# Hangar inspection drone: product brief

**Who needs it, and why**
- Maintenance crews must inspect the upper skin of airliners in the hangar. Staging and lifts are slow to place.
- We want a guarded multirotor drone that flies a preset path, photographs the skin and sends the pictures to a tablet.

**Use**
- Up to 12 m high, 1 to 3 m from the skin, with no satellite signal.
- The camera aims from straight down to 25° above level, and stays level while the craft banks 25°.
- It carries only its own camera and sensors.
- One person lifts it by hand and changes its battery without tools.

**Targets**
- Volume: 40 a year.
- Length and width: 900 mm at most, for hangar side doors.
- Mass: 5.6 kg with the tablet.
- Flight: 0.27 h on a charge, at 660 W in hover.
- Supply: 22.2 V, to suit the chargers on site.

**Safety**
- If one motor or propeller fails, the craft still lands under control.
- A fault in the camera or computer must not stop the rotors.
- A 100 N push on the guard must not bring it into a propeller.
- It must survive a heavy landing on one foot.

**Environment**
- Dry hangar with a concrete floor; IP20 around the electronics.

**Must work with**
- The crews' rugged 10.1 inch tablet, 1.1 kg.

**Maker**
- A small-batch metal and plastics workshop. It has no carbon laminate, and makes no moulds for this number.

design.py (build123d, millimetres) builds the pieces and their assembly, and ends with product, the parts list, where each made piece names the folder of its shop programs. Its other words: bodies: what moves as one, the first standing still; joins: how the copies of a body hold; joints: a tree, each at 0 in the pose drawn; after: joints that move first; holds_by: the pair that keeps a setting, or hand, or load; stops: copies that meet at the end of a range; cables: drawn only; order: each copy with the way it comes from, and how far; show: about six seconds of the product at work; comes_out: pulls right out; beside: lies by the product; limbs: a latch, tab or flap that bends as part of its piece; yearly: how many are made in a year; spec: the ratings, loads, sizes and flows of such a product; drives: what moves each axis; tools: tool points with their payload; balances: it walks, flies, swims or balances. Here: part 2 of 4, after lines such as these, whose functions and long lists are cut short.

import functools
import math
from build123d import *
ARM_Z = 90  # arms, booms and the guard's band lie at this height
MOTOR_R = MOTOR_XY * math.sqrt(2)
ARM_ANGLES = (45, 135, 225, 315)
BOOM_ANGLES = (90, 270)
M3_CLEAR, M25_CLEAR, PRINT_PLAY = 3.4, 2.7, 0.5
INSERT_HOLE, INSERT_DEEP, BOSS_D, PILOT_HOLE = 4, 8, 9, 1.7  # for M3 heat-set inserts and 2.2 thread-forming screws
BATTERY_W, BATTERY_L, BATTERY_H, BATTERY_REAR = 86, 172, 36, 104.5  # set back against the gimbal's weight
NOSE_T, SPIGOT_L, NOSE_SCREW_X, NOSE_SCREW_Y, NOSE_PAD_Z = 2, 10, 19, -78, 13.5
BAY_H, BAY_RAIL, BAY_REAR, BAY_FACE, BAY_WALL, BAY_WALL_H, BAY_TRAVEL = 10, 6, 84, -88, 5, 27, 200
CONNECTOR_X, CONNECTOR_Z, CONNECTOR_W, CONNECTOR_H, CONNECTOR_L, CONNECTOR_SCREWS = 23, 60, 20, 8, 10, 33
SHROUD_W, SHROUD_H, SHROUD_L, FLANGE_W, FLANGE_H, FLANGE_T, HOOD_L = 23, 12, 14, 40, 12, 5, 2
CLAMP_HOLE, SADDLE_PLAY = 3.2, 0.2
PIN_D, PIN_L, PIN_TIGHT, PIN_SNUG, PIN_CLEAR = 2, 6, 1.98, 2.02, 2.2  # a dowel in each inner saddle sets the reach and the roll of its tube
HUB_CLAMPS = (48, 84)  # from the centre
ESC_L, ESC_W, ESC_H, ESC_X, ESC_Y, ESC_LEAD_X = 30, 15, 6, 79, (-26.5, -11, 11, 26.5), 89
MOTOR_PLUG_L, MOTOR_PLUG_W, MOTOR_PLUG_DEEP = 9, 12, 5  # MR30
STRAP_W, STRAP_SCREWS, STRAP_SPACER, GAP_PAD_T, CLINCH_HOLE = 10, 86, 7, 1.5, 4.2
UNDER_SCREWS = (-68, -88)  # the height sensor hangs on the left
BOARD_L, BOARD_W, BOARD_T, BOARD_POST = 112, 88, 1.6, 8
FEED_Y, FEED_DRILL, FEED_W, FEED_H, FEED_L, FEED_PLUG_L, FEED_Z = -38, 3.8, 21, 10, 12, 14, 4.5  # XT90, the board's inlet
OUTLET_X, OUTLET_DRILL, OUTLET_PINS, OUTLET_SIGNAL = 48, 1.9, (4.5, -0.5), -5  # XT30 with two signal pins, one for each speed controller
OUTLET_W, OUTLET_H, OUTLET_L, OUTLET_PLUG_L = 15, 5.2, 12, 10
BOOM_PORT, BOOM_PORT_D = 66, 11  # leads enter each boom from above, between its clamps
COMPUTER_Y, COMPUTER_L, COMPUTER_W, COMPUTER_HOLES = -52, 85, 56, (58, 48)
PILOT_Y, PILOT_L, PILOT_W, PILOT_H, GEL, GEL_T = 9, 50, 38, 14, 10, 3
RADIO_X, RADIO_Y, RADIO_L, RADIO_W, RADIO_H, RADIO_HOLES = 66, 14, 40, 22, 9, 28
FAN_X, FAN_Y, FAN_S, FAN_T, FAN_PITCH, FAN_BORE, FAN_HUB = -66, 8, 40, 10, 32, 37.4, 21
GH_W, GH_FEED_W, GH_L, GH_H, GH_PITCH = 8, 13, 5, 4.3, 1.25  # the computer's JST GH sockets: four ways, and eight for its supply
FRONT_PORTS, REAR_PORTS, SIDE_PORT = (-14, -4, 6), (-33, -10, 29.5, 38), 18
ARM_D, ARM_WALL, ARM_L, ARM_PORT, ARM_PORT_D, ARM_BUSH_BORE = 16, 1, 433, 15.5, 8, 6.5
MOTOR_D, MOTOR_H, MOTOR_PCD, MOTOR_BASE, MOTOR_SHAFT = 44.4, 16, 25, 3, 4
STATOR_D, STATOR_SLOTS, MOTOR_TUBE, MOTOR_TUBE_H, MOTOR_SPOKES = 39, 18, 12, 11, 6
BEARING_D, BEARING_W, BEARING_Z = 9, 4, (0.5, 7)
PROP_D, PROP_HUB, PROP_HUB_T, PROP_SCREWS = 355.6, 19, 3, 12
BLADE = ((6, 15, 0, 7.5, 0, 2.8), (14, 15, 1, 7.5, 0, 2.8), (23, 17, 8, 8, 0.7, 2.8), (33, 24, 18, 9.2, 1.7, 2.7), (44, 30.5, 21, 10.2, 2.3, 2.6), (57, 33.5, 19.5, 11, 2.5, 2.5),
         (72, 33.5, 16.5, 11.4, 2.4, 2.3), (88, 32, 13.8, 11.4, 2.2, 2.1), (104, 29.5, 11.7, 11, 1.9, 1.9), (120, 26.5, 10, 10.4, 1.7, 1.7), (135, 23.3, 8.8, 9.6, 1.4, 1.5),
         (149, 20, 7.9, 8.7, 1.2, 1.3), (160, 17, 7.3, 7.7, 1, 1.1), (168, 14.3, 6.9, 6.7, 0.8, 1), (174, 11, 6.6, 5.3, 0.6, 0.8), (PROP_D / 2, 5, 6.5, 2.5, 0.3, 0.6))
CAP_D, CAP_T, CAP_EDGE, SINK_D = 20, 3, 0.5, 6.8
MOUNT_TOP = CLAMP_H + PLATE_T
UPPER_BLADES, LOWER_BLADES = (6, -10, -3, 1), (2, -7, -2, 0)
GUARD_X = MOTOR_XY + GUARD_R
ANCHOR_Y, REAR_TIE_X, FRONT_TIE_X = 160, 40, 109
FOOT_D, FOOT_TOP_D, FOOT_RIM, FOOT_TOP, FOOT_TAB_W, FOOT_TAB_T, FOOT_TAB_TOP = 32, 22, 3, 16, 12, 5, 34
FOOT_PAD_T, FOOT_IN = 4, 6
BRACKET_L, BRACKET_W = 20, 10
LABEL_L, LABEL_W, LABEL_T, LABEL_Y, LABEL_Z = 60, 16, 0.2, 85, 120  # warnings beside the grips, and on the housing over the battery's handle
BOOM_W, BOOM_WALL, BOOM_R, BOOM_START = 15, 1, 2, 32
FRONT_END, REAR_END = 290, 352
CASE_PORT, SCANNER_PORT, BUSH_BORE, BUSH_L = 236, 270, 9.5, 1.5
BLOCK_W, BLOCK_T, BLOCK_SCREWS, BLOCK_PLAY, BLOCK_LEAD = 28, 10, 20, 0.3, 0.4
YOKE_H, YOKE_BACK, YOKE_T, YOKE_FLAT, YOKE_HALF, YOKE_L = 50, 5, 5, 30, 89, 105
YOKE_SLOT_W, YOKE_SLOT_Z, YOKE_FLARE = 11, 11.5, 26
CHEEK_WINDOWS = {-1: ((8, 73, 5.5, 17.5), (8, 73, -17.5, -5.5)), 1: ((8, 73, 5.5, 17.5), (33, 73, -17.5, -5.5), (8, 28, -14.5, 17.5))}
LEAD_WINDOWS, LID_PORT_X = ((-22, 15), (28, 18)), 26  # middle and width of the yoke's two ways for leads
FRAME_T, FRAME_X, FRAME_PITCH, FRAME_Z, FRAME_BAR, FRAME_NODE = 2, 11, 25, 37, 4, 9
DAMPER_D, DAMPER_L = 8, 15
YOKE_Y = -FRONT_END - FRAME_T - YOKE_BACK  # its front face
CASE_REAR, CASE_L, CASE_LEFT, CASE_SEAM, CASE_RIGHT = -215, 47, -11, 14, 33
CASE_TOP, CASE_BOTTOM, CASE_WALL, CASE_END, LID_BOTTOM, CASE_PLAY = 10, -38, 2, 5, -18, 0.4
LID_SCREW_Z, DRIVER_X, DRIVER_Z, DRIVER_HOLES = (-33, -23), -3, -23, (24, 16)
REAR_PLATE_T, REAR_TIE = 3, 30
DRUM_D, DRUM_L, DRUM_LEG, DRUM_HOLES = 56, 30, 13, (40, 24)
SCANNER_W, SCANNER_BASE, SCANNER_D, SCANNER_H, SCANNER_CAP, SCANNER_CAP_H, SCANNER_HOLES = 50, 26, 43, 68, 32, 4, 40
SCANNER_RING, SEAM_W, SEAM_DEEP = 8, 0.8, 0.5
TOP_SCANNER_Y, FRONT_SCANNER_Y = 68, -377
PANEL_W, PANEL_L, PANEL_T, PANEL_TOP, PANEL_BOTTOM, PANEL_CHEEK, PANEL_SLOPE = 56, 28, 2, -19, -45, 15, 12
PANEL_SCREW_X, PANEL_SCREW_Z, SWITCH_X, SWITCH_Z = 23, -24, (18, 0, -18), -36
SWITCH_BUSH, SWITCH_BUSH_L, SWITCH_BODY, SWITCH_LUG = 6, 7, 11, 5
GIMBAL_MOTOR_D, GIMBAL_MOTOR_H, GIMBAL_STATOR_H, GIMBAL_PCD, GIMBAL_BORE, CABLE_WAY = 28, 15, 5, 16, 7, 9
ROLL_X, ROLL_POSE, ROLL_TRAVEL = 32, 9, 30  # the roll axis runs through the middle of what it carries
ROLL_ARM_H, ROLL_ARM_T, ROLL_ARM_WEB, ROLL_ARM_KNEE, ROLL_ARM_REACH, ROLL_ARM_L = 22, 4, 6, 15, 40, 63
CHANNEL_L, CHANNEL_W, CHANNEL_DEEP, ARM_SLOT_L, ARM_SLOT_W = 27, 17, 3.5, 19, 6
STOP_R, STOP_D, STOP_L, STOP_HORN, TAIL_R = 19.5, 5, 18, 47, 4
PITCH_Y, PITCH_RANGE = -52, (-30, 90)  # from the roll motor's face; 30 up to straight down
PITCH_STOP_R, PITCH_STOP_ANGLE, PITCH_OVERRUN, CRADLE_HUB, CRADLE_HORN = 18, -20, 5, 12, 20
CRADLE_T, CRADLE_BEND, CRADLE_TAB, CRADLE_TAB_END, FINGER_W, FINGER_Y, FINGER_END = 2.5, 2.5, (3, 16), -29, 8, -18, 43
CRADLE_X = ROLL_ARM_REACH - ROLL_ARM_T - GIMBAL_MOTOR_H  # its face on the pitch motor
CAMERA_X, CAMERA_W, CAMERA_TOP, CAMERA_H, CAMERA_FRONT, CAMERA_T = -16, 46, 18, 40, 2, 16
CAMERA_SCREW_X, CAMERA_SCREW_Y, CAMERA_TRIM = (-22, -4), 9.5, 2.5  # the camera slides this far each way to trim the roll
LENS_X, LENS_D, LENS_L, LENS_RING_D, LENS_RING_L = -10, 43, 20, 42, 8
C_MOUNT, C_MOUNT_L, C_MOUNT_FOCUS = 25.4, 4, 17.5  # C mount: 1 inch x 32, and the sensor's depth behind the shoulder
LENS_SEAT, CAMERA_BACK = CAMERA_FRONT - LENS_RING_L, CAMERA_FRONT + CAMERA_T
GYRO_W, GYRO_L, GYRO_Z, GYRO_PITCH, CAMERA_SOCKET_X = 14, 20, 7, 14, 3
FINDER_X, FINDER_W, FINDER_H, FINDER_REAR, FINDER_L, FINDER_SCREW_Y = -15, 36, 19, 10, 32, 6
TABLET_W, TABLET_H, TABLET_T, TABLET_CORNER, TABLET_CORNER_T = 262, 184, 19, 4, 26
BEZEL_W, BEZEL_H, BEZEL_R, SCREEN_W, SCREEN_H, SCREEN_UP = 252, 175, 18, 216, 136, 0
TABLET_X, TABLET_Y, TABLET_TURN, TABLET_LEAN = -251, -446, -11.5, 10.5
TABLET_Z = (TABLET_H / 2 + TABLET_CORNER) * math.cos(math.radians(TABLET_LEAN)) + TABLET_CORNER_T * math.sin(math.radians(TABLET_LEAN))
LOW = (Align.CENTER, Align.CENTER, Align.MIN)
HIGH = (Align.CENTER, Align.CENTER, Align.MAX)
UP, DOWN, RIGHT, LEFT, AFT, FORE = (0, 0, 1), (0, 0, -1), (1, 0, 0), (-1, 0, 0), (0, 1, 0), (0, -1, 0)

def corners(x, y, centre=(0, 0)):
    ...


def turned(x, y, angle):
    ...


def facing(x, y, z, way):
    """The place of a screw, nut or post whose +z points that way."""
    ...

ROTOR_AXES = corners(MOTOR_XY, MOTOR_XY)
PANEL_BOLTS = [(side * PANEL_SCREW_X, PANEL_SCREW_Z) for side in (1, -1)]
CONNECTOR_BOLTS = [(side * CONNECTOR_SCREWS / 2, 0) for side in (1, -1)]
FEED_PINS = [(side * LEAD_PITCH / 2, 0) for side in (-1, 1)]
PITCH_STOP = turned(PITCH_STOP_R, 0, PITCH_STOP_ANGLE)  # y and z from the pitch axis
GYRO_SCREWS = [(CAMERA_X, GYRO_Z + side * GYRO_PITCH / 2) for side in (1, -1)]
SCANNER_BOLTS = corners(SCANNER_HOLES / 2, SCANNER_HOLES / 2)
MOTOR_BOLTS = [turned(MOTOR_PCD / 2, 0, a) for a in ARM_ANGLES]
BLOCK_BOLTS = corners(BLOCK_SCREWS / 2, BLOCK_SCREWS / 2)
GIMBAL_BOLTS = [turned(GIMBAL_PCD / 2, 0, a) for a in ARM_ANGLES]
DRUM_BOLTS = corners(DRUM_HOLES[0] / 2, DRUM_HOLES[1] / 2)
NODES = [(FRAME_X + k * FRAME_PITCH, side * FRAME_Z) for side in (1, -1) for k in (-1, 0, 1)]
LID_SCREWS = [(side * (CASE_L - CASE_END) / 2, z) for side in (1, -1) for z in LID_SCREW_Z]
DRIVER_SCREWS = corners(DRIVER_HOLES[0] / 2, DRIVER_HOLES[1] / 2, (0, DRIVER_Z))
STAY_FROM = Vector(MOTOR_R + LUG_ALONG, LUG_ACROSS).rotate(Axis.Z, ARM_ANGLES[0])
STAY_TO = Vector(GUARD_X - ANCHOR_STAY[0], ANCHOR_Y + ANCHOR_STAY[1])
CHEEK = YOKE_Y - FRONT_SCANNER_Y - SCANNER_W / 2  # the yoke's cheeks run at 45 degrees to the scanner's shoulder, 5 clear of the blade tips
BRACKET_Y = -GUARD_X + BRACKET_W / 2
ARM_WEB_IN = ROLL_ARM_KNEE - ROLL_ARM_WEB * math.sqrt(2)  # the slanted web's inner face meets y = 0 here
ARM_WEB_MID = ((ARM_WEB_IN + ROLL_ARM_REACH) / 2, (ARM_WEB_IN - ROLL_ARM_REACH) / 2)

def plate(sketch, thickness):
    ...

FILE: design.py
def pad_sketch():
    with BuildSketch() as sketch:
        Circle(FOOT_D / 2)
    return sketch.sketch


def make_pad():
    return plate(pad_sketch(), FOOT_PAD_T)


BRACKET_SCREW, BRACKET_DEEP = FRONT_TIE_X - YOKE_HALF - YOKE_T, 7


def make_guard_bracket():
    with BuildPart() as bracket:
        Box(BRACKET_L, BRACKET_W, BRACKET_W, align=(Align.MIN, Align.CENTER, Align.CENTER))
        with Locations(facing(0, 0, 0, LEFT)):
            Hole(1.5, BRACKET_DEEP)
        with Locations(facing(BRACKET_SCREW, -BRACKET_W / 2, 0, FORE)):
            Hole(1.5)
    return bracket.part


# ================================================================ booms and what they carry
FRONT_BOOM_HOLES = ((BOOM_PORT, UP), (CASE_PORT, DOWN), (CASE_PORT, AFT), (SCANNER_PORT, FORE))
REAR_BOOM_HOLES = FRONT_BOOM_HOLES[:1]


def boom(end, holes):
    with BuildPart() as tube:
        with BuildSketch(Plane.YZ):
            RectangleRounded(BOOM_W, BOOM_W, BOOM_R)
            RectangleRounded(BOOM_W - 2 * BOOM_WALL, BOOM_W - 2 * BOOM_WALL, BOOM_R - BOOM_WALL, mode=Mode.SUBTRACT)
        extrude(amount=end - BOOM_START)
        for along, way in holes:  # ways for the leads
            with Locations(facing(along - BOOM_START, 0, 0, way)):
                Cylinder(BOOM_PORT_D / 2, BOOM_W, align=LOW, mode=Mode.SUBTRACT)
        with Locations((HUB_CLAMPS[0] - BOOM_START, 0)):  # the dowel's hole
            Cylinder(PIN_SNUG / 2, BOOM_W, align=HIGH, mode=Mode.SUBTRACT)
    return tube.part


def make_front_boom():
    return boom(FRONT_END, FRONT_BOOM_HOLES)


def make_rear_boom():
    return boom(REAR_END, REAR_BOOM_HOLES)


def boom_block_sketch():
    with BuildSketch() as sketch:
        RectangleRounded(BLOCK_W, BLOCK_W, 4)
        RectangleRounded(BOOM_W + BLOCK_PLAY, BOOM_W + BLOCK_PLAY, BOOM_R + BLOCK_PLAY / 2, mode=Mode.SUBTRACT)
    return sketch.sketch


def make_boom_block():
    with BuildPart() as block:
        extrude(boom_block_sketch(), amount=BLOCK_T)
        chamfer(block.faces().sort_by(Axis.Z)[-1].inner_wires()[0].edges(), BLOCK_LEAD)
        with Locations(*[(x, y, BLOCK_T) for x, y in BLOCK_BOLTS]):
            Hole(1.5)
    return block.part


def make_yoke():
    """Its origin is the middle of the cross plate's front face."""
    out, wide = YOKE_FLAT + YOKE_T * math.sqrt(2), YOKE_HALF + YOKE_T
    half = [(0, 0), (YOKE_FLAT, 0), (YOKE_FLAT + CHEEK, -CHEEK), (YOKE_HALF, -CHEEK), (YOKE_HALF, -YOKE_L), (wide, -YOKE_L), (wide, 2 - CHEEK),
            (wide - YOKE_FLARE, out - wide + YOKE_FLARE), (out - YOKE_BACK, YOKE_BACK), (0, YOKE_BACK)]
    scanner = FRONT_SCANNER_Y - YOKE_Y
    with BuildPart() as yoke:
        with BuildSketch():
            Polygon(*half, align=None)
        extrude(amount=YOKE_H / 2, both=True)
        fillet(yoke.edges().filter_by(Axis.X).group_by(Axis.Y)[0], 4)
        with BuildSketch(Plane.YZ.offset(YOKE_HALF)):
            with Locations((scanner, 0)):
                with GridLocations(0, 2 * YOKE_SLOT_Z, 1, 2):
                    SlotOverall(30, YOKE_SLOT_W)
                with Locations(*SCANNER_BOLTS):
                    Circle(M3_CLEAR / 2)
        extrude(amount=YOKE_T, mode=Mode.SUBTRACT)
        with Locations(facing(YOKE_HALF, BRACKET_Y - YOKE_Y, 0, LEFT)):
            CounterSinkHole(M3_CLEAR / 2, SINK_D / 2, YOKE_T, counter_sink_angle=90)
        with BuildSketch(Plane.XZ):
            with Locations(*BLOCK_BOLTS[::3]):
                Circle(M3_CLEAR / 2)
            RectangleRounded(BOOM_W - 3, BOOM_W - 3, 2)
        extrude(amount=-YOKE_BACK, mode=Mode.SUBTRACT)
        mirror(about=Plane.YZ)
        for side, windows in CHEEK_WINDOWS.items():
            with BuildSketch(Plane((side * YOKE_FLAT, 0, 0), x_dir=(side, -1, 0), z_dir=(side, 1, 0))):
                for start, end, low, high in windows:
                    with Locations(((start + end) / 2, -side * (low + high) / 2)):
                        RectangleRounded(end - start, high - low, YOKE_SLOT_W / 2)
            extrude(amount=2 * YOKE_T, mode=Mode.SUBTRACT)
        with BuildSketch(Plane.XZ.offset(-YOKE_BACK)):  # the leads pass on both sides of the boom
            for x, width in LEAD_WINDOWS:
                with Locations((x, 0)):
                    RectangleRounded(width, 14, 5)
        extrude(amount=3 * YOKE_BACK, mode=Mode.SUBTRACT)
    return yoke.part


def lattice(bars):
    """The bars and six damper nodes of a gimbal frame."""
    with BuildSketch() as sketch:
        for a, b in [(NODES[0], NODES[2]), (NODES[3], NODES[5]), *bars, *[((p[0], -p[1]), (q[0], -q[1])) for p, q in bars]]:
            SlotCenterPoint(((a[0] + b[0]) / 2, (a[1] + b[1]) / 2), b, FRAME_BAR)
        with Locations(*NODES):
            Circle(FRAME_NODE / 2)
    return sketch.sketch


def rear_frame_sketch():
    corner = BLOCK_SCREWS / 2
    with BuildSketch() as sketch:
        add(lattice([(NODES[0], (-corner - 1, corner)), (NODES[1], (corner, corner)), (NODES[2], (corner, corner))]))
        RectangleRounded(BLOCK_W + 2, BLOCK_W + 2, 4)
        RectangleRounded(BOOM_W - 3, BOOM_W - 3, 2, mode=Mode.SUBTRACT)
        with Locations(*NODES, *BLOCK_BOLTS):
            Circle(M3_CLEAR / 2, mode=Mode.SUBTRACT)
    return sketch.sketch


def front_frame_sketch():
    horn = turned(STOP_R + 1, 0, 180 - STOP_HORN)
    with BuildSketch() as sketch:
        add(lattice([(NODES[1], (ROLL_X - 2, 11)), (NODES[2], (ROLL_X + 2, 11)), ((ROLL_X, 0), (ROLL_X + horn[0], horn[1]))]))  # the last is a stop horn
        with Locations((ROLL_X, 0)):
            Circle(GIMBAL_MOTOR_D / 2)
            Circle(CABLE_WAY / 2, mode=Mode.SUBTRACT)
            with Locations(*GIMBAL_BOLTS):
                Circle(M25_CLEAR / 2, mode=Mode.SUBTRACT)
        with Locations(*NODES):
            Circle(M3_CLEAR / 2, mode=Mode.SUBTRACT)
    return sketch.sketch


def make_rear_frame():
    return plate(rear_frame_sketch(), FRAME_T)


def make_front_frame():
    return plate(front_frame_sketch(), FRAME_T)


def roll_arm_plan():
    inside = ROLL_ARM_REACH - ROLL_ARM_T
    tail = -STOP_R - TAIL_R
    knees = {(ROLL_ARM_KNEE, 0): 6, (ROLL_ARM_REACH, ROLL_ARM_KNEE - ROLL_ARM_REACH): 6, (inside, ARM_WEB_IN - inside): 5, (ARM_WEB_IN + ROLL_ARM_T, -ROLL_ARM_T): 5}
    a, b, c, d = knees
    with BuildSketch() as plan:
        Polygon((tail, -ROLL_ARM_T), d, c, (inside, -ROLL_ARM_L), (ROLL_ARM_REACH, -ROLL_ARM_L), b, a, (tail, 0), align=None)
        for knee, radius in knees.items():
            fillet(plan.vertices().sort_by_distance(knee)[0], radius)
    return plan.sketch


TAIL_ROOT = 7


def roll_arm_tail():
    """The arm seen from the front: it tapers from the motor's hub to the stop pin."""
    with BuildSketch() as tail:
        Polygon((-STOP_R - TAIL_R, -TAIL_R / 2 - 1), (-TAIL_ROOT, -ROLL_ARM_H / 2), (ROLL_ARM_REACH, -ROLL_ARM_H / 2), (ROLL_ARM_REACH, ROLL_ARM_H / 2),
                (-TAIL_ROOT, ROLL_ARM_H / 2), (-STOP_R - TAIL_R, TAIL_R / 2 + 1), align=None)
        fillet(tail.vertices().group_by(Axis.X)[0], TAIL_R - 1)
    return tail.sketch


def channel_sketch(length, width):
    with BuildSketch() as sketch:
        RectangleRounded(length, width, 2.5)
    return sketch.sketch


ARM_WEB = Plane((*ARM_WEB_MID, 0), x_dir=(1, -1, 0), z_dir=(-1, -1, 0))


def make_roll_arm():
    """Its origin is the middle of the face on the roll motor."""
    with BuildPart() as arm:
        extrude(roll_arm_plan(), amount=ROLL_ARM_H / 2, both=True)
        with BuildSketch(Plane.XZ):
            add(roll_arm_tail())
        extrude(amount=ROLL_ARM_L, mode=Mode.INTERSECT)
        with BuildSketch(ARM_WEB):  # the harness lies in this channel
            add(channel_sketch(CHANNEL_L, CHANNEL_W))
        extrude(amount=-CHANNEL_DEEP, mode=Mode.SUBTRACT)
        with BuildSketch(ARM_WEB):
            add(channel_sketch(ARM_SLOT_L, ARM_SLOT_W))
        extrude(amount=-ROLL_ARM_WEB, mode=Mode.SUBTRACT)
        with BuildSketch(Plane.XZ, Plane((ROLL_ARM_REACH, PITCH_Y, 0), x_dir=FORE, z_dir=LEFT)):
            Circle(CABLE_WAY / 2)
            with Locations(*GIMBAL_BOLTS):
                Circle(M25_CLEAR / 2)
        extrude(amount=ROLL_ARM_T, mode=Mode.SUBTRACT)
        with Locations(facing(-STOP_R, 0, 0, AFT), facing(ROLL_ARM_REACH, PITCH_Y + PITCH_STOP[0], PITCH_STOP[1], RIGHT)):  # for the two stop pins
            Hole(M25_CLEAR / 2, ROLL_ARM_T)
    return arm.part


def cradle_cheek():
    """The flat of the cradle on the pitch motor, in y and z, up to its two bends."""
    top, front = CAMERA_TOP - CRADLE_BEND, FINGER_Y + CRADLE_BEND
    past = PITCH_OVERRUN + math.degrees(math.asin(STOP_D / 2 / PITCH_STOP_R))
    upper, lower = PITCH_STOP_ANGLE - PITCH_RANGE[0] + past, PITCH_STOP_ANGLE - PITCH_RANGE[1] - past  # the faces that meet the stop pin
    with BuildSketch() as cheek:
        Polygon((CRADLE_TAB[1], top), (CRADLE_TAB[0], top), (CRADLE_TAB[0], top - 3), (-7, 11), (front + 3, FINGER_W / 2), (front, FINGER_W / 2), (front, -FINGER_W / 2),
                (front + 3, -FINGER_W / 2), turned(CRADLE_HORN, 0, lower - 12), turned(CRADLE_HORN, 0, lower), (0, 0), turned(CRADLE_HORN, 0, upper), (CRADLE_TAB[1], top - 3), align=None)
        Circle(CRADLE_HUB)
        Circle(CABLE_WAY / 2, mode=Mode.SUBTRACT)
        with Locations(*GIMBAL_BOLTS):
            Circle(M25_CLEAR / 2, mode=Mode.SUBTRACT)
    return cheek.sketch


def bent_leg(length):
    """Section of a right-angled bend about the origin and the leg that follows it toward -x."""
    with BuildSketch() as leg:
        Circle(CRADLE_BEND + CRADLE_T)
        Circle(CRADLE_BEND, mode=Mode.SUBTRACT)
        Rectangle(2 * CRADLE_T + CRADLE_BEND, 2 * CRADLE_T + CRADLE_BEND, align=Align.MIN, mode=Mode.INTERSECT)
        with Locations((0, CRADLE_BEND)):
            Rectangle(length, CRADLE_T, align=(Align.MAX, Align.MIN))
    return leg.sketch


TAB_ROOT, FINGER_ROOT = CRADLE_X - CRADLE_T - CRADLE_BEND, CRADLE_X + CRADLE_BEND


def make_cradle():
    """Its origin is where the pitch and roll axes cross."""
    with BuildPart() as cradle:
        with BuildSketch(Plane.YZ.offset(CRADLE_X)):
            add(cradle_cheek())
        extrude(amount=CRADLE_T, dir=LEFT)
        with BuildSketch(Plane((TAB_ROOT, CRADLE_TAB[1], CAMERA_TOP - CRADLE_BEND), x_dir=RIGHT, z_dir=FORE)):  # the tab that the camera hangs from
            add(bent_leg(TAB_ROOT - CRADLE_TAB_END))
        extrude(amount=CRADLE_TAB[1] - CRADLE_TAB[0])
        with BuildSketch(Plane((FINGER_ROOT, FINGER_Y + CRADLE_BEND, -FINGER_W / 2), x_dir=LEFT, z_dir=UP)):  # the finger
            add(bent_leg(FINGER_END - FINGER_ROOT))
        extrude(amount=FINGER_W)
        with BuildSketch(Plane.XY.offset(CAMERA_TOP)):
            with Locations(*[(x, CAMERA_SCREW_Y) for x in CAMERA_SCREW_X]):
                SlotCenterToCenter(2 * CAMERA_TRIM, M25_CLEAR)
        extrude(amount=CRADLE_T, mode=Mode.SUBTRACT)
    return cradle.part


def make_gimbal_case():
    """Its origin lies on the boom's axis, halfway along the case."""
    height, middle = CASE_TOP - CASE_BOTTOM, (CASE_TOP + CASE_BOTTOM) / 2
    vents = [(6 * i + 3 * (k % 2), 1 - 5 * k) for k in range(7) for i in range(-2, 3 - k % 2)]
    with BuildPart() as case:
        with BuildSketch(Plane.YZ.offset(CASE_LEFT)):
            with Locations((0, middle)):
                RectangleRounded(CASE_L, height, 2)
        extrude(amount=CASE_SEAM - CASE_LEFT)
        fillet(case.edges().group_by(Axis.X)[0], 1)
        with BuildSketch(Plane.YZ.offset(CASE_LEFT + CASE_WALL)):
            with Locations((0, middle)):
                Rectangle(CASE_L - 2 * CASE_END, height - 2 * CASE_WALL)
        extrude(amount=CASE_SEAM - CASE_LEFT, mode=Mode.SUBTRACT)
        with BuildSketch(Plane.YZ.offset(CASE_LEFT + CASE_WALL)):  # bosses for the controller
            with Locations(*DRIVER_SCREWS):
                Circle(2.6)
        extrude(amount=DRIVER_X - CASE_LEFT - CASE_WALL)
        with Locations(*[facing(DRIVER_X, y, z, RIGHT) for y, z in DRIVER_SCREWS], *[facing(CASE_SEAM, y, z, RIGHT) for y, z in LID_SCREWS]):
            Hole(PILOT_HOLE / 2, 6)
        with BuildSketch(Plane.YZ.offset(CASE_LEFT)):
            with Locations(*[v for v in vents if min(math.dist(v, boss) for boss in DRIVER_SCREWS) > 5]):
                Circle(1.4)
        extrude(amount=CASE_WALL, mode=Mode.SUBTRACT)
        with BuildSketch(Plane.XZ):
            RectangleRounded(BOOM_W + CASE_PLAY, BOOM_W + CASE_PLAY, BOOM_R)
        extrude(amount=CASE_L, both=True, mode=Mode.SUBTRACT)
    return case.part


def make_case_lid():
    """Its lower part is flat, so that the lower propeller passes."""
    with BuildPart() as lid:
        with BuildSketch(Plane.YZ.offset(CASE_SEAM)):
            with Locations((0, (CASE_TOP + CASE_BOTTOM) / 2)):
                RectangleRounded(CASE_L, CASE_TOP - CASE_BOTTOM, 2)
            with Locations(*LID_SCREWS):
                Circle(1.25, mode=Mode.SUBTRACT)
        extrude(amount=CASE_WALL)
        with BuildSketch(Plane.YZ.offset(CASE_SEAM)):
            with Locations((0, (CASE_TOP + LID_BOTTOM) / 2)):
                RectangleRounded(CASE_L, CASE_TOP - LID_BOTTOM, 2)
        extrude(amount=CASE_RIGHT - CASE_SEAM)
        fillet(lid.edges().group_by(Axis.X)[-1], 1)
        with BuildSketch(Plane.YZ.offset(CASE_SEAM)):
            with Locations((0, (CASE_TOP + LID_BOTTOM) / 2)):
                Rectangle(CASE_L - 2 * CASE_WALL, CASE_TOP - LID_BOTTOM - 2 * CASE_WALL)
        extrude(amount=CASE_RIGHT - CASE_SEAM - CASE_WALL, mode=Mode.SUBTRACT)
        with Locations(facing(LID_PORT_X, -CASE_L / 2, 0, FORE)):  # the gimbal's harness leaves here
            Hole(4, CASE_WALL)
    return lid.part


def rear_plate_sketch():
    half = [(27, -35), (32, -30), (32, -5), (47, -5), (47, 2), (33, 27)]
    with BuildSketch() as sketch:
        Polygon(*half, *[(-x, z) for x, z in half[::-1]], align=None)
        fillet(sketch.vertices(), 2)
        RectangleRounded(BOOM_W - 3, BOOM_W - 3, 2, mode=Mode.SUBTRACT)
        with Locations((0, 19.5)):
            RectangleRounded(20, 7, 2, mode=Mode.SUBTRACT)
        with Locations((0, -25)):
            SlotOverall(20, 4.5, mode=Mode.SUBTRACT)
        with Locations(*BLOCK_BOLTS, *DRUM_BOLTS, *PANEL_BOLTS, (REAR_TIE_X, 0), (-REAR_TIE_X, 0), (28, 22), (-28, 22)):
            Circle(M3_CLEAR / 2, mode=Mode.SUBTRACT)
    return sketch.sketch


def make_rear_plate():
    return plate(rear_plate_sketch(), REAR_PLATE_T)


def make_switch_panel():  # a pod under the drum; its two cheeks keep knocks off the toggles
    """Its origin lies on the boom's axis, in the rear plate's outer face; y points up and z aft."""
    inside, knee, end = PANEL_W - 2 * PANEL_T, PANEL_BOTTOM + PANEL_SLOPE, PANEL_L + PANEL_CHEEK
    with BuildPart() as panel:
        with BuildSketch(Plane.ZY) as side:
            Polygon((0, knee), (PANEL_SLOPE, PANEL_BOTTOM), (end, PANEL_BOTTOM), (end, knee), (PANEL_L, PANEL_TOP), (0, PANEL_TOP), align=None)
            fillet(side.vertices().group_by(Axis.X)[-1], 4)
        extrude(amount=PANEL_W / 2, both=True)
        with Locations((0, PANEL_BOTTOM + PANEL_T, 0)):
            Box(inside, -PANEL_BOTTOM, PANEL_L - PANEL_T, align=(Align.CENTER, Align.MIN, Align.MIN), mode=Mode.SUBTRACT)
        with Locations((0, 0, PANEL_L)):
            Box(inside, -2 * PANEL_BOTTOM, PANEL_CHEEK, align=LOW, mode=Mode.SUBTRACT)
        Cylinder(DRUM_D / 2 + 1, PANEL_L, align=LOW, mode=Mode.SUBTRACT)
        with Locations(*PANEL_BOLTS):
            Cylinder(BOSS_D / 2, INSERT_DEEP + 2, align=LOW)
            Cylinder(INSERT_HOLE / 2, INSERT_DEEP, align=LOW, mode=Mode.SUBTRACT)
        with Locations(*[(x, SWITCH_Z, PANEL_L) for x in SWITCH_X]):
            Hole((SWITCH_BUSH + PRINT_PLAY) / 2, PANEL_T)
    return panel.part


# ================================================================ bought units
def make_motor_base():
    """Outer-rotor motor 4004: its mounting face lies on z = 0."""
    with BuildPart() as base:
        with BuildSketch():
            Circle(MOTOR_PCD / 2 + 3.5)
            with PolarLocations(MOTOR_PCD / 2 + 3.5, 4):
                Circle(6.5, mode=Mode.SUBTRACT)
            with Locations(*MOTOR_BOLTS):
                Circle(1.5, mode=Mode.SUBTRACT)
        extrude(amount=MOTOR_BASE)
        Cylinder(MOTOR_TUBE / 2, MOTOR_TUBE_H, align=LOW)
        Cylinder(BEARING_D / 2 - 1, MOTOR_TUBE_H, align=LOW, mode=Mode.SUBTRACT)
        Cylinder(BEARING_D / 2, BEARING_Z[0] + BEARING_W, align=LOW, mode=Mode.SUBTRACT)
        with Locations((0, 0, BEARING_Z[1])):
            Cylinder(BEARING_D / 2, BEARING_W, align=LOW, mode=Mode.SUBTRACT)
    return base.part


def make_motor_winding():
    low, high = MOTOR_BASE + 0.6, MOTOR_TUBE_H + 0.4
    with BuildPart() as coil:
        with BuildSketch():
            Polygon((9.5, -1.3), (STATOR_D / 2 - 1, -2.4), (STATOR_D / 2 - 1, 2.4), (9.5, 1.3), align=None)
        extrude(amount=high - low)
        chamfer(coil.edges().filter_by(lambda e: e.length > 8), 1)
    with BuildPart() as winding:
        with BuildSketch(Plane.XY.offset(low + 2)):  # the laminations
            Circle(STATOR_D / 2)
            Circle(MOTOR_TUBE / 2, mode=Mode.SUBTRACT)
            with PolarLocations(STATOR_D / 2 - 3, STATOR_SLOTS, 180 / STATOR_SLOTS):
                Rectangle(11, 0.8, mode=Mode.SUBTRACT)
        extrude(amount=4)
        with Locations((0, 0, low)):
            with PolarLocations(0, STATOR_SLOTS):
                add(coil.part)
    return winding.part


def make_motor_bearing():
    with BuildPart() as bearing:
        Cylinder(BEARING_D / 2, BEARING_W, align=LOW)
        Cylinder(MOTOR_SHAFT / 2 + 0.02, BEARING_W, align=LOW, mode=Mode.SUBTRACT)
    return bearing.part


def make_motor_bell():
    rim, ring = MOTOR_H - 3, STATOR_D / 2 + 0.3
    with BuildPart() as bell:
        with BuildSketch(Plane.XZ):  # magnet ring and spoked top
            Polygon((ring, 5), (MOTOR_D / 2, 5), (MOTOR_D / 2, rim - 1), (MOTOR_D / 2 - 1, rim), (PROP_HUB / 2, MOTOR_H - 1.5), (PROP_HUB / 2 - 0.5, MOTOR_H), (0, MOTOR_H),
                    (0, rim - 1), (ring, rim - 1), align=None)
        revolve(axis=Axis.Z)
        with BuildSketch():
            Circle(ring + 0.2)
            Circle(PROP_HUB / 2 + 0.5, mode=Mode.SUBTRACT)
            with PolarLocations(MOTOR_D / 4, MOTOR_SPOKES, 30):
                Rectangle(MOTOR_D / 2, 2.4, mode=Mode.SUBTRACT)
            with GridLocations(PROP_SCREWS, 0, 2, 1):
                Circle(1.5)
        with Locations((0, 0, rim - 1)):
            extrude(amount=MOTOR_H, mode=Mode.SUBTRACT)
        with Locations((0, 0, -0.5)):
            Cylinder(MOTOR_SHAFT / 2, MOTOR_H + PROP_HUB_T + CAP_T, align=LOW)
            Cylinder(MOTOR_SHAFT / 2 + 1, 0.9, align=LOW)  # the clip that keeps the bell on
    return bell.part


def propeller(hand):
    """14 x 4.8 inch; hand 1 lifts when it turns counter-clockwise, seen from above. Its origin is the middle of the hub."""
    with BuildPart() as blade:
        for radius, chord, angle, ahead, above, thick in BLADE:
            along = Vector(0, -hand * math.cos(math.radians(angle)), -math.sin(math.radians(angle)))
            with BuildSketch(Plane((radius, hand * ahead, above), x_dir=along, z_dir=(-hand, 0, 0))):
                with Locations((chord / 2, 0)):
                    Ellipse(chord / 2, thick / 2)
        loft()
    with BuildPart() as prop:
        Cylinder(PROP_HUB / 2, PROP_HUB_T)
        with PolarLocations(0, 2):
            add(blade.part)
        with Locations(facing(0, 0, PROP_HUB_T / 2, UP), facing(0, 0, -PROP_HUB_T / 2, DOWN)):  # the seats for bell and cap
            Cylinder(CAP_D / 2 + 0.5, 1, align=LOW, mode=Mode.SUBTRACT)
        Cylinder(MOTOR_SHAFT / 2 + 0.025, 2 * PROP_HUB_T, mode=Mode.SUBTRACT)
        with GridLocations(PROP_SCREWS, 0, 2, 1):
            Cylinder(CLAMP_HOLE / 2, 2 * PROP_HUB_T, mode=Mode.SUBTRACT)
    return prop.part


def make_propeller_ccw():
    return propeller(1)


def make_propeller_cw():
    return propeller(-1)


def make_gimbal_stator():
    """Hollow-shaft gimbal motor with its encoder: the base lies on z = 0, the bell's face on z = GIMBAL_MOTOR_H."""
    with BuildPart() as stator:
        Cylinder(GIMBAL_MOTOR_D / 2, GIMBAL_STATOR_H, align=LOW)
        chamfer(stator.edges().filter_by(GeomType.CIRCLE), 0.4)
        Cylinder(GIMBAL_MOTOR_D / 2 - 2.3, GIMBAL_MOTOR_H - 4.8, align=LOW)
        Cylinder(GIMBAL_BORE / 2 + 1.03, GIMBAL_MOTOR_H, align=LOW, mode=Mode.SUBTRACT)
        with Locations(*GIMBAL_BOLTS):
            Cylinder(1.25, 4.6, align=LOW, mode=Mode.SUBTRACT)
    return stator.part


def make_gimbal_rotor():
    with BuildPart() as rotor:
        with Locations((0, 0, GIMBAL_MOTOR_H)):
            Cylinder(GIMBAL_MOTOR_D / 2, GIMBAL_MOTOR_H - GIMBAL_STATOR_H - 0.3, align=HIGH)
        chamfer(rotor.edges().filter_by(GeomType.CIRCLE), 0.5)
        Cylinder(GIMBAL_MOTOR_D / 2 - 2, GIMBAL_MOTOR_H - 4.7, align=LOW, mode=Mode.SUBTRACT)
        with Locations((0, 0, GIMBAL_MOTOR_H)):
            Cylinder(GIMBAL_BORE / 2 + 1, GIMBAL_MOTOR_H - 0.5, align=HIGH)
            Hole(GIMBAL_BORE / 2)
            with Locations(*GIMBAL_BOLTS):
                Hole(1.25, 4.6)
    return rotor.part


SCANNER_WINDOW_TOP = SCANNER_H - SCANNER_CAP_H


def make_scanner_body():
    with BuildPart() as body:
        with BuildSketch():
            RectangleRounded(SCANNER_W, SCANNER_W, 3)
        extrude(amount=SCANNER_BASE)
        chamfer(body.edges().group_by(Axis.Z)[-1], 0.8)
        with BuildSketch(Plane.XZ):  # the window, and the room behind it
            Polygon((0, SCANNER_BASE), (SCANNER_D / 2, SCANNER_BASE), (SCANNER_D / 2, SCANNER_WINDOW_TOP - 2), (SCANNER_D / 2 - 1.5, SCANNER_WINDOW_TOP),
                    (SCANNER_CAP / 2 - 2, SCANNER_WINDOW_TOP), (SCANNER_D / 2 - 2.5, SCANNER_WINDOW_TOP - 5), (SCANNER_D / 2 - 2, SCANNER_BASE + 2), (0, SCANNER_BASE + 2), align=None)
            with Locations((SCANNER_D / 2, SCANNER_WINDOW_TOP - SCANNER_RING)):  # the seam under its shoulder ring
                Rectangle(2 * SEAM_DEEP, SEAM_W, mode=Mode.SUBTRACT)
        revolve(axis=Axis.Z)
        with Locations((0, 0, SCANNER_BASE + 2)):
            Hole(6.03, 14)  # the mirror motor's bore
        with Locations(*SCANNER_BOLTS):
            Cylinder(1.5, 6, align=LOW, mode=Mode.SUBTRACT)
    return body.part


def make_scanner_cap():
    with BuildPart() as cap:
        with Locations((0, 0, SCANNER_WINDOW_TOP)):
            Cylinder(SCANNER_CAP / 2, SCANNER_CAP_H, align=LOW)
        fillet(cap.edges().group_by(Axis.Z)[-1], 1.5)
    return cap.part


def make_scanner_mirror():
    foot = SCANNER_BASE + 2.1
    with BuildPart() as rotor:
        with Locations((0, 0, foot)):
            Cylinder(12, 27, align=LOW)
            Cylinder(6, 14, align=HIGH)  # the hollow rotor of its motor
        split(bisect_by=Plane((0, 0, foot + 14), z_dir=(1, 0, 1)), keep=Keep.BOTTOM)
        with Locations((0, 0, foot)):
            Cylinder(4, 14, align=HIGH, mode=Mode.SUBTRACT)
    return rotor.part


def make_camera_body():
    bottom = CAMERA_TOP - CAMERA_H
    with BuildPart() as body:
        with BuildSketch(Plane.XZ.offset(-CAMERA_FRONT)):
            with Locations((CAMERA_X, CAMERA_TOP - CAMERA_H / 2)):
                RectangleRounded(CAMERA_W, CAMERA_H, 2.5)
        extrude(amount=-CAMERA_T)
        chamfer(body.edges().group_by(Axis.Y)[0], 0.8)
        with BuildSketch(Plane.XZ.offset(2 - CAMERA_BACK)):  # the band before its back plate
            with Locations((CAMERA_X, CAMERA_TOP - CAMERA_H / 2)):
                Rectangle(CAMERA_W + 2, CAMERA_H + 2)
                RectangleRounded(CAMERA_W - 2, CAMERA_H - 2, 2, mode=Mode.SUBTRACT)
        extrude(amount=4, mode=Mode.SUBTRACT)
        with Locations(facing(LENS_X, CAMERA_FRONT, 0, FORE)):  # down to the sensor
            Hole(C_MOUNT / 2 - 2.5, C_MOUNT_FOCUS - LENS_RING_L)
        with Locations(facing(CAMERA_X - CAMERA_W / 2 + 3.5, CAMERA_FRONT, -8, FORE)):
            Hole(1.8, 1.5)
        with Locations((CAMERA_SOCKET_X, CAMERA_BACK, 0)):  # JST SH socket; its plug passes the hollow shafts
            Box(5, 4, 8, align=(Align.CENTER, Align.MIN, Align.CENTER))
        with Locations(*[(x, CAMERA_SCREW_Y, CAMERA_TOP) for x in CAMERA_SCREW_X], *[facing(x, FINDER_SCREW_Y, bottom, DOWN) for x in CAMERA_SCREW_X],
                       *[facing(x, CAMERA_BACK, z, AFT) for x, z in GYRO_SCREWS]):
            Hole(1.25, 5)
    return body.part


def make_camera_mount():
    """The black ring on the camera's face, with the lens's thread and the heads of its lock screws."""
    with BuildPart() as ring:
        with BuildSketch(Plane.XZ.offset(-CAMERA_FRONT)):
            with Locations((LENS_X, 0)):
                Circle(LENS_RING_D / 2)
                Circle(C_MOUNT / 2, mode=Mode.SUBTRACT)
        extrude(amount=LENS_RING_L)
        chamfer(ring.faces().sort_by(Axis.Y)[0].outer_wire().edges(), 1)
        with Locations(*[Pos(LENS_X, CAMERA_FRONT - LENS_RING_L / 2, 0) * Rot(0, a, 0) * Pos(0, 0, LENS_RING_D / 2) for a in (30, 150, 270)]):
            Cylinder(1.4, 1.2)
    return ring.part


def make_camera_lens():
    r = LENS_D / 2
    with BuildPart() as lens:
        with BuildSketch(Plane.XY):
            with Locations((LENS_X, LENS_SEAT)):
                Polygon((0, C_MOUNT_L), (0, 1 - LENS_L), (r - 2.5, 1 - LENS_L), (r - 2, -LENS_L), (r - 0.8, -LENS_L), (r, 0.8 - LENS_L), (r, 9 - LENS_L), (r - 1.5, 9 - LENS_L), (r - 1.5, 0),
                        (C_MOUNT / 2, 0), (C_MOUNT / 2, C_MOUNT_L), align=None)
        revolve(axis=Axis((LENS_X, 0, 0), AFT))
    return lens.part

def make_camera_gyro():  # the gimbal's loop closes on it
    with BuildPart() as gyro:
        with BuildSketch():
            RectangleRounded(GYRO_W, GYRO_L, 2)
            with GridLocations(0, GYRO_PITCH, 1, 2):
                Circle(M25_CLEAR / 2, mode=Mode.SUBTRACT)
        extrude(amount=BOARD_T)
        with Locations((-3, 0, BOARD_T)):
            Box(4, 4, 1, align=LOW)
        with Locations((GYRO_W / 2 - 2, 0, BOARD_T)):  # JST SH socket
            Box(4, 6, 3, align=LOW)
    return gyro.part


FINDER_TOP, FINDER_FLANGE = CAMERA_TOP - CAMERA_H, 4


def make_standoff_sensor():
    middle = FINDER_TOP - FINDER_H / 2
    with BuildPart() as finder:
        with BuildSketch(Plane.XZ.offset(-FINDER_REAR)):
            with Locations((FINDER_X, middle)):
                RectangleRounded(FINDER_W, FINDER_H, 4)
        extrude(amount=FINDER_L - 8)
        with BuildSketch(Plane.XZ.offset(FINDER_L - 8 - FINDER_REAR)):  # sender and receiver
            with Locations((FINDER_X, middle)):
                with GridLocations(FINDER_W / 2, 0, 2, 1):
                    RectangleRounded(FINDER_W / 2 - 2, FINDER_H - 3, 4)
        extrude(amount=8)
        with Locations(*[facing(FINDER_X + side * FINDER_W / 4, FINDER_REAR - FINDER_L, middle, FORE) for side in (1, -1)]):
            Hole(5, 2)
        with Locations(*[facing(x, FINDER_SCREW_Y, FINDER_TOP - FINDER_H, DOWN) for x in CAMERA_SCREW_X]):
            CounterBoreHole(M25_CLEAR / 2, 2.8, FINDER_H - FINDER_FLANGE)
    return finder.part


def make_rear_sensor():
    """Its legs stand on z = 0, and it looks along +z."""
    with BuildPart() as drum:
        with Locations((0, 0, DRUM_LEG)):
            Cylinder(DRUM_D / 2, DRUM_L, align=LOW)
        fillet(drum.edges().filter_by(GeomType.CIRCLE), 2)
        with Locations((8, DRUM_D / 2, DRUM_LEG + DRUM_L - 9)):
            Box(10, 8, 14)
        with Locations((0, 0, DRUM_LEG + DRUM_L)):
            Hole(DRUM_D / 2 - 8, 2)  # its window
        with Locations(*DRUM_BOLTS):
            Cylinder(3.2, DRUM_LEG + 1, align=LOW)
            Cylinder(1.5, 7, align=LOW, mode=Mode.SUBTRACT)
    return drum.part


def module(length, width, height, holes=(), corner=2):
    """A cased unit that stands on z = 0, with M3 holes in its underside."""
    with BuildPart() as unit:
        with BuildSketch():
            RectangleRounded(length, width, corner)
        extrude(amount=height)
        chamfer(unit.edges().group_by(Axis.Z)[-1], 0.6)
        if holes:
            with Locations(*holes):
                Cylinder(1.5, 5, align=LOW, mode=Mode.SUBTRACT)
    return unit.part


UNDER_PITCH = [(side * (UNDER_SCREWS[0] - UNDER_SCREWS[1]) / 2, 0) for side in (1, -1)]
RADIO_PITCH = [(side * RADIO_HOLES / 2, 0) for side in (1, -1)]
COMPUTER_PITCH = corners(COMPUTER_HOLES[0] / 2, COMPUTER_HOLES[1] / 2)
COMPUTER_POST, HEIGHT_SENSOR_H = 6, 38


def make_speed_controller():
    with BuildPart() as controller:
        add(module(ESC_L, ESC_W, ESC_H, corner=1))
        with Locations((-ESC_L / 2, 0, ESC_H / 2)):
            add(spigot(MOTOR_PLUG_W, ESC_H, MOTOR_PLUG_DEEP), mode=Mode.SUBTRACT)
    return controller.part


def spigot(width, height, length):
    """What a plug and its socket share, along +x; two bevelled edges key it."""
    with BuildPart() as nose:
        Box(length, width - 2, height - 2, align=(Align.MIN, Align.CENTER, Align.CENTER))
        chamfer(nose.edges().filter_by(Axis.X).group_by(Axis.Y)[-1], height / 5)
    return nose.part


def cable_plug(width, height, length, deep):
    """Its shoulder lies on x = 0, and it goes in toward +x."""
    with BuildPart() as plug:
        Box(length, width, height - 0.4, align=(Align.MAX, Align.CENTER, Align.CENTER))
        chamfer(plug.edges().filter_by(Axis.X), 0.8)
        add(spigot(width, height, deep))
    return plug.part


def make_motor_plug():  # MR30
    return cable_plug(MOTOR_PLUG_W, ESC_H, MOTOR_PLUG_L, MOTOR_PLUG_DEEP)


def make_controller_plug():  # XT30 (2+2)
    return cable_plug(OUTLET_W, OUTLET_H, OUTLET_PLUG_L, OUTLET_L / 2)


def make_board_plug():  # XT90
    return cable_plug(FEED_W, FEED_H, FEED_PLUG_L, FEED_L - 3)


OUTLET_MOUTH = Pos(BOARD_L / 2 - OUTLET_X, 0, BOARD_T + OUTLET_H / 2) * Rot(0, 0, 180)
FEED_MOUTH = Pos(0, -BOARD_W / 2 - FEED_Y - 0.3 - FEED_L, FEED_Z) * Rot(0, 0, 90)


def make_controller_socket():  # XT30 (2+2)
    """Its origin lies in the board's underside, in line with its pins."""
    with BuildPart() as socket:
        with Locations(OUTLET_MOUTH):
            Box(OUTLET_L, OUTLET_W, OUTLET_H, align=(Align.MIN, Align.CENTER, Align.CENTER))
            add(spigot(OUTLET_W, OUTLET_H, OUTLET_L / 2), mode=Mode.SUBTRACT)
        with Locations(*[(0, y, -1) for y in OUTLET_PINS]):
            Cylinder(OUTLET_DRILL / 2 - 0.05, BOARD_T + 1, align=LOW)
    return socket.part


def make_board_socket():  # XT90 with angled pins
    """Its origin lies in the board's underside, between its pins."""
    pin = FEED_DRILL - 0.1
    with BuildPart() as socket:
        with Locations(*[(x, pin / 2, BOARD_T) for x, _ in FEED_PINS]):
            Box(pin, FEED_L, FEED_Z, align=(Align.CENTER, Align.MAX, Align.MIN))
        with Locations(FEED_MOUTH):
            Box(FEED_L, FEED_W, FEED_H, align=(Align.MIN, Align.CENTER, Align.CENTER))
            add(spigot(FEED_W, FEED_H, FEED_L - 3), mode=Mode.SUBTRACT)
        with Locations(*[(x, 0, -1) for x, _ in FEED_PINS]):
            Cylinder(pin / 2, BOARD_T + 1, align=LOW)
    return socket.part


def make_gap_pad():  # squeezed from 1.5 to 1 under its strap
    with BuildPart() as pad:
        Box(STRAP_W, ESC_Y[-1] - ESC_Y[0] + ESC_W, GAP_PAD_T, align=LOW)
    return pad.part


def make_battery():
    with BuildPart() as pack:
        Box(BATTERY_W, BATTERY_L, BATTERY_H, align=LOW)
        fillet(pack.edges(), 5)
    return pack.part


def make_battery_socket():
    """Its mouth lies on z = 0, and the plug goes in toward +z."""
    with BuildPart() as socket:
        with BuildSketch():
            RectangleRounded(SHROUD_W, SHROUD_H, 2)
        extrude(amount=SHROUD_L)
        with BuildSketch(Plane.XY.offset(BAY_WALL)):
            RectangleRounded(FLANGE_W, FLANGE_H, 2)
            with Locations(*CONNECTOR_BOLTS):
                Circle(1.5, mode=Mode.SUBTRACT)
        extrude(amount=FLANGE_T)
        with BuildSketch():
            RectangleRounded(CONNECTOR_W + 0.2, CONNECTOR_H + 0.2, 2.1)
        extrude(amount=CONNECTOR_L - NOSE_T + 0.5, mode=Mode.SUBTRACT)
        chamfer(socket.faces().sort_by(Axis.Z)[0].inner_wires()[0].edges(), 0.6)
    return socket.part


def make_battery_plug():
    """z = 0 is the outside of the cap that it stands through."""
    with BuildPart() as plug:
        with BuildSketch(Plane.XY.offset(-NOSE_T - FLANGE_T - HOOD_L)):
            RectangleRounded(CONNECTOR_W, CONNECTOR_H, 2)
        extrude(amount=HOOD_L + FLANGE_T + NOSE_T + CONNECTOR_L)
        chamfer(plug.edges().group_by(Axis.Z)[-1], 1)
        with BuildSketch(Plane.XY.offset(-NOSE_T)):
            RectangleRounded(FLANGE_W, FLANGE_H, 2)
            with Locations(*CONNECTOR_BOLTS):
                Circle(1.5, mode=Mode.SUBTRACT)
        extrude(amount=-FLANGE_T)
    return plug.part


def make_height_sensor():
    with BuildPart() as sensor:
        add(module(30, 20, HEIGHT_SENSOR_H, UNDER_PITCH, 4))
        with Locations(*[(side * 7, 0, HEIGHT_SENSOR_H) for side in (1, -1)]):
            Hole(5.5, 2)
    return sensor.part


def make_radio():
    return module(RADIO_L, RADIO_W, RADIO_H, RADIO_PITCH)


def make_flight_controller():
    with BuildPart() as pilot:
        add(module(PILOT_L, PILOT_W, PILOT_H, corner=4))
        with Locations(*[(side * PILOT_L / 2, y, PILOT_H - 5) for side in (1, -1) for y in (-9, 0, 9)]):
            Box(2, 7, 4, mode=Mode.SUBTRACT)  # keyed sockets
    return pilot.part


def make_gel_pad():
    with BuildPart() as pad:
        Box(GEL, GEL, GEL_T, align=LOW)
    return pad.part


def make_warning_label():
    with BuildPart() as label:
        with BuildSketch():
            RectangleRounded(LABEL_L, LABEL_W, 2)
        extrude(amount=LABEL_T)
    return label.part


def make_computer():
    top = COMPUTER_POST + BOARD_T
    with BuildPart() as computer:
        with BuildSketch(Plane.XY.offset(COMPUTER_POST)):
            RectangleRounded(COMPUTER_L, COMPUTER_W, 3)
        extrude(amount=BOARD_T)
        with Locations(*COMPUTER_PITCH):
            Cylinder(3, COMPUTER_POST, align=LOW)
            Cylinder(1.5, 5, align=LOW, mode=Mode.SUBTRACT)
        with Locations((-6, 0, top)):  # heat sink
            Box(38, 34, 3, align=LOW)
            with GridLocations(0, 4, 1, 9):
                Box(38, 1.2, 11, align=LOW)
        feed, *ports = [*[Pos(x, COMPUTER_W / 2) * Rot(0, 0, 180) for x in REAR_PORTS], *[Pos(x, -COMPUTER_W / 2) for x in FRONT_PORTS],
                        *[Pos(side * COMPUTER_L / 2, SIDE_PORT) * Rot(0, 0, side * 90) for side in (1, -1)]]
        for width, mouths in ((GH_FEED_W, [feed]), (GH_W, ports)):
            with Locations(*[mouth * Pos(0, 0, top + GH_H / 2) for mouth in mouths]):  # one keyed socket for each lead
                Box(width, GH_L, GH_H, align=(Align.CENTER, Align.MIN, Align.CENTER))
                Box(width - 1.5, 1, GH_H - 1.2, mode=Mode.SUBTRACT)
    return computer.part


def make_fan_frame():
    with BuildPart() as frame:
        with BuildSketch():
            RectangleRounded(FAN_S, FAN_S, 3)
            Circle(FAN_BORE / 2, mode=Mode.SUBTRACT)
            with GridLocations(FAN_PITCH, FAN_PITCH, 2, 2):
                Circle(1.75, mode=Mode.SUBTRACT)
        extrude(amount=FAN_T)
        Cylinder(FAN_HUB / 2, 2, align=LOW)
        Cylinder(4, 7, align=LOW)
        with PolarLocations(14.5, 3, -90):
            Box(10, 3.5, 2, align=LOW)
    return frame.part


def make_fan_rotor():
    with BuildPart() as rotor:
        with Locations((0, 0, 6)):
            Cylinder(FAN_HUB / 2, 7)
            with PolarLocations(13.5, 7):
                Box(8, 8.5, 0.8, rotation=(40, 0, 0))
        Cylinder(4.04, 7.1, align=LOW, mode=Mode.SUBTRACT)
    return rotor.part


def make_gimbal_controller():
    with BuildPart() as driver:
        with BuildSketch():
            RectangleRounded(DRIVER_HOLES[0] + 8, DRIVER_HOLES[1] + 7, 2)
            with GridLocations(*DRIVER_HOLES, 2, 2):
                Circle(1.2, mode=Mode.SUBTRACT)
        extrude(amount=BOARD_T)
        with Locations((0, -3, BOARD_T)):
            with GridLocations(9, 0, 2, 1):
                Box(7, 7, 1.2, align=LOW)
        with Locations((0, 7.5, BOARD_T)):
            Box(17, 6, 5, align=LOW)
    return driver.part


def cable_bush(hole, bore, length):
    with BuildPart() as bush:
        Cylinder(hole / 2 - 0.03, length, align=HIGH)
        Cylinder(bore / 2, length, align=HIGH, mode=Mode.SUBTRACT)
        fillet(bush.edges().filter_by(GeomType.CIRCLE).sort_by(SortBy.RADIUS)[:2], 0.5)
    return bush.part


def make_cable_bush():  # flush with the boom, so that it passes the clamps
    return cable_bush(BOOM_PORT_D, BUSH_BORE, BUSH_L)


def make_arm_bush():  # lines the port of plate and arm, and so clocks the mount
    return cable_bush(ARM_PORT_D, ARM_BUSH_BORE, MOUNT_TOP - ARM_D / 2 + ARM_WALL)


def make_gimbal_bush():
    return cable_bush(CABLE_WAY, GIMBAL_BORE, FRAME_T)


def make_roll_arm_bush():
    return cable_bush(CABLE_WAY, GIMBAL_BORE, ROLL_ARM_T)


def make_damper():
    with BuildPart() as damper:
        Cylinder(DAMPER_D / 2, DAMPER_L, align=LOW)
        with Locations((0, 0, DAMPER_L), facing(0, 0, 0, DOWN)):
            Hole(1.5, 5)
    return damper.part


def panel_switch(body, actuator):
    """Its shoulder bears on the wall's inside; z = 0 is the wall's outside."""
    with BuildPart() as switch:
        with Locations((0, 0, -PANEL_T)):
            Box(*body, SWITCH_BODY, align=HIGH)
            Box(6, 0.8, SWITCH_BODY + SWITCH_LUG, align=HIGH)  # solder lugs
            Cylinder(SWITCH_BUSH / 2, SWITCH_BUSH_L, align=LOW)
            Cylinder(actuator[0] / 2, SWITCH_BUSH_L + actuator[1], align=LOW)
        fillet(switch.edges().group_by(Axis.Z)[-1], 1)
    return switch.part


def make_arming_button():
    return panel_switch((9, 9), (4, 4))


def make_motor_switch():  # locked like the power switch, so that a knock can't stop the rotors
    return panel_switch((8, 13), (5, 9))


def make_power_switch():  # its lever is pulled out to be thrown
    return panel_switch((8, 13), (5, 9))


def make_switch_nut():  # ISO 4035 M6 x 0.75
    with BuildPart() as nut:
        with BuildSketch():
            RegularPolygon(5, 6, major_radius=False)
            Circle(SWITCH_BUSH / 2, mode=Mode.SUBTRACT)
        extrude(amount=3)
    return nut.part


def tablet_corners():
    """The four corner guards, seen from the front."""
    x, y = TABLET_W / 2 + TABLET_CORNER, TABLET_H / 2 + TABLET_CORNER
    with BuildSketch() as guards:
        Polygon((x, y - 28), (x, y - 12), (x - 14, y), (x - 30, y), (x - 40, y - 8), (x - 8, y - 42), align=None)
        fillet(guards.vertices(), 7)
        mirror(about=Plane.YZ)
        mirror(about=Plane.XZ)
    return guards.sketch


def make_tablet_case():
    """Its face lies on z = 0."""
    hinge, stand = -12, 26  # a folding stand
    slope = math.radians(TABLET_LEAN + stand)
    reach = (TABLET_Z + hinge * math.cos(math.radians(TABLET_LEAN)) - (TABLET_T - 1) * math.sin(math.radians(TABLET_LEAN)) - 1.5 * math.sin(math.radians(stand))) / math.cos(math.radians(stand))
    with BuildPart() as case:
        with BuildSketch(Plane.XY.offset(-7)):
            RectangleRounded(TABLET_W - 2, TABLET_H - 2, BEZEL_R + 4)
            add(tablet_corners(), mode=Mode.SUBTRACT)
        extrude(amount=7 - TABLET_T)
        with BuildSketch():
            RectangleRounded(BEZEL_W, BEZEL_H, BEZEL_R)
        extrude(amount=1 - TABLET_T)
        for width, height, deep in ((SCREEN_W + 7, SCREEN_H + 7, 0.8), (SCREEN_W + 2.4, SCREEN_H + 2.4, 3)):
            with BuildSketch():
                with Locations((0, SCREEN_UP)):
                    RectangleRounded(width, height, 4.5 - deep * 1.3)
            extrude(amount=-deep, mode=Mode.SUBTRACT)
        with BuildSketch():  # seven keys, the camera and the light sensor
            with Locations(*[(-64 + 16.4 * k, -79) for k in (0, 1, 2, 3, 4, 5, 8)]):
                Circle(5.4)
                Circle(4.6, mode=Mode.SUBTRACT)
            for x, d in ((-2, 5.5), (6, 1.5), (13, 3.5)):
                with Locations((x, 81)):
                    Circle(d / 2)
        extrude(amount=-1, mode=Mode.SUBTRACT)
        with BuildSketch(Plane.XZ.offset(1 - TABLET_H / 2)):  # vents and the port door in its top edge
            with Locations((72, -13)):
                with GridLocations(5, 0, 9, 1):
                    Rectangle(3, 4)
            with Locations((24, -13)):
                Rectangle(32, 8)
        extrude(amount=1.5, mode=Mode.SUBTRACT)
        with Locations(Pos(0, hinge, 1 - TABLET_T) * Rot(math.degrees(slope), 0, 0)):
            Box(110, reach, 3, align=(Align.CENTER, Align.MAX, Align.CENTER))
    return case.part


def make_tablet_bumper():
    with BuildPart() as bumper:
        extrude(tablet_corners(), amount=TABLET_CORNER_T, dir=DOWN)
        fillet(bumper.edges().group_by(Axis.Z)[-1], 3)
        with BuildSketch():
            RectangleRounded(TABLET_W, TABLET_H, BEZEL_R + 5)
        extrude(amount=-7)
        with BuildSketch():
            RectangleRounded(BEZEL_W, BEZEL_H, BEZEL_R)
        extrude(amount=1 - TABLET_T, mode=Mode.SUBTRACT)
    return bumper.part


def make_tablet_screen():
    with BuildPart() as screen:
        with BuildSketch(Plane.XY.offset(-3)):
            with Locations((0, SCREEN_UP)):
                RectangleRounded(SCREEN_W, SCREEN_H, 0.6)
        extrude(amount=1.6)
    return screen.part


# ================================================================ standard parts
def screw(d, length, head, key, recess):
    """head: its outline (radius, height) from the shank outward; key: across the flats of its socket."""
    top = head[-1][1]
    with BuildPart() as part:
        with BuildSketch(Plane.XZ):
            Polygon((0, -length), (0.38 * d, -length), (d / 2, 0.12 * d - length), *head, (0, top), align=None)
        revolve(axis=Axis.Z)
        with BuildSketch(Plane.XY.offset(top)):
            RegularPolygon(key / 2, 6, major_radius=False)
        extrude(amount=-recess, mode=Mode.SUBTRACT)
    return part.part


@functools.cache
def make_button_screw(d, length):  # ISO 7380
    r, h, key = {2.5: (2.35, 1.4, 1.5), 3: (2.85, 1.65, 2)}[d]
    return screw(d, length, [(d / 2, 0), (r, 0), (r, 0.15 * h), (0.9 * r, 0.45 * h), (0.7 * r, 0.8 * h), (0.45 * r, h)], key, 0.65 * h)


@functools.cache
def make_cap_screw(length):  # ISO 4762 M3
    return screw(3, length, [(1.5, 0), (2.75, 0), (2.75, 2.7), (2.5, 3)], 2.5, 1.65)


@functools.cache
def make_countersunk_screw(length):  # ISO 10642 M3
    return screw(3, length, [(1.5, -1.86), (3.36, 0)], 2, 1.3)


@functools.cache
def make_forming_screw(length):  # pan head 2.2 for plastics
    return screw(2.2, length, [(1.1, 0), (2.1, 0), (2.1, 1.06), (1.4, 1.83)], 1.5, 1)


@functools.cache
def make_lock_nut():  # ISO 10511 M3
    with BuildPart() as nut:
        with BuildSketch():
            RegularPolygon(2.75, 6, major_radius=False)
        extrude(amount=2.4)
        with Locations((0, 0, 2.4)):
            Cone(2.6, 2.2, 1.6, align=LOW)
        Cylinder(1.5, 4, align=LOW, mode=Mode.SUBTRACT)
    return nut.part


def make_clinch_nut():  # self-clinching M3
    with BuildPart() as nut:
        Cylinder(3.15, 1.5, align=LOW)
        Cylinder(CLINCH_HOLE / 2, 0.9, align=HIGH)
        Cylinder(1.5, 4, mode=Mode.SUBTRACT)
    return nut.part


def make_tube_pin():  # ISO 2338
    with BuildPart() as pin:
        Cylinder(PIN_D / 2, PIN_L, align=LOW)
        chamfer(pin.edges().filter_by(GeomType.CIRCLE), 0.2)
    return pin.part


def make_insert():
    with BuildPart() as insert:
        Cylinder(INSERT_HOLE / 2, 6, align=HIGH)
        Cylinder(1.5, 6, align=HIGH, mode=Mode.SUBTRACT)
    return insert.part


def make_post(length, d=6, thread=3):
    with BuildPart() as post:
        Cylinder(d / 2, length, align=LOW)
        chamfer(post.edges().filter_by(GeomType.CIRCLE), 0.2)
        Cylinder(thread / 2, length, align=LOW, mode=Mode.SUBTRACT)
    return post.part


# ================================================================ where things stand
OVER = Rot(180, 0, 0)
ARMS = [Pos(0, 0, ARM_Z) * Rot(0, 0, a) for a in ARM_ANGLES]
BOOMS = [Pos(0, 0, ARM_Z) * Rot(0, 0, a) for a in BOOM_ANGLES]
MOUNTS = [arm * Pos(MOTOR_R, 0, 0) for arm in ARMS]
SEATS = [mount * side * Pos(0, 0, MOUNT_TOP) for side in (Location(), OVER) for mount in MOUNTS]  # four upper motors, then four lower
BLADES = [Pos(x, y, ARM_Z) * Rot(0, 0, a) for angles in (UPPER_BLADES, LOWER_BLADES) for (x, y), a in zip(ROTOR_AXES, angles)]
BELLS = [blade * (OVER if k > 3 else Location()) * Pos(0, 0, MOUNT_TOP) for k, blade in enumerate(BLADES)]
PROPS = [blade * Pos(0, 0, (-1 if k > 3 else 1) * (MOUNT_TOP + MOTOR_H + PROP_HUB_T / 2)) for k, blade in enumerate(BLADES)]
CCW, CW = (0, 2, 5, 7), (1, 3, 4, 6)
CORNERS = [Pos(x, y, ARM_Z) * Rot(0, 0, 0 if y > 0 else 180) for x, y in ROTOR_AXES]
SIDES = [Pos(0, 0, ARM_Z) * Rot(0, 0, a) * Pos(GUARD_X, 0, 0) for a in (0, 180)]
ANCHORS = [side * flip * Pos(0, ANCHOR_Y, 0) for side in SIDES for flip in (Location(), OVER)]
STAY_ENDS = list(zip(corners(STAY_FROM.X, STAY_FROM.Y), corners(STAY_TO.X, STAY_TO.Y)))
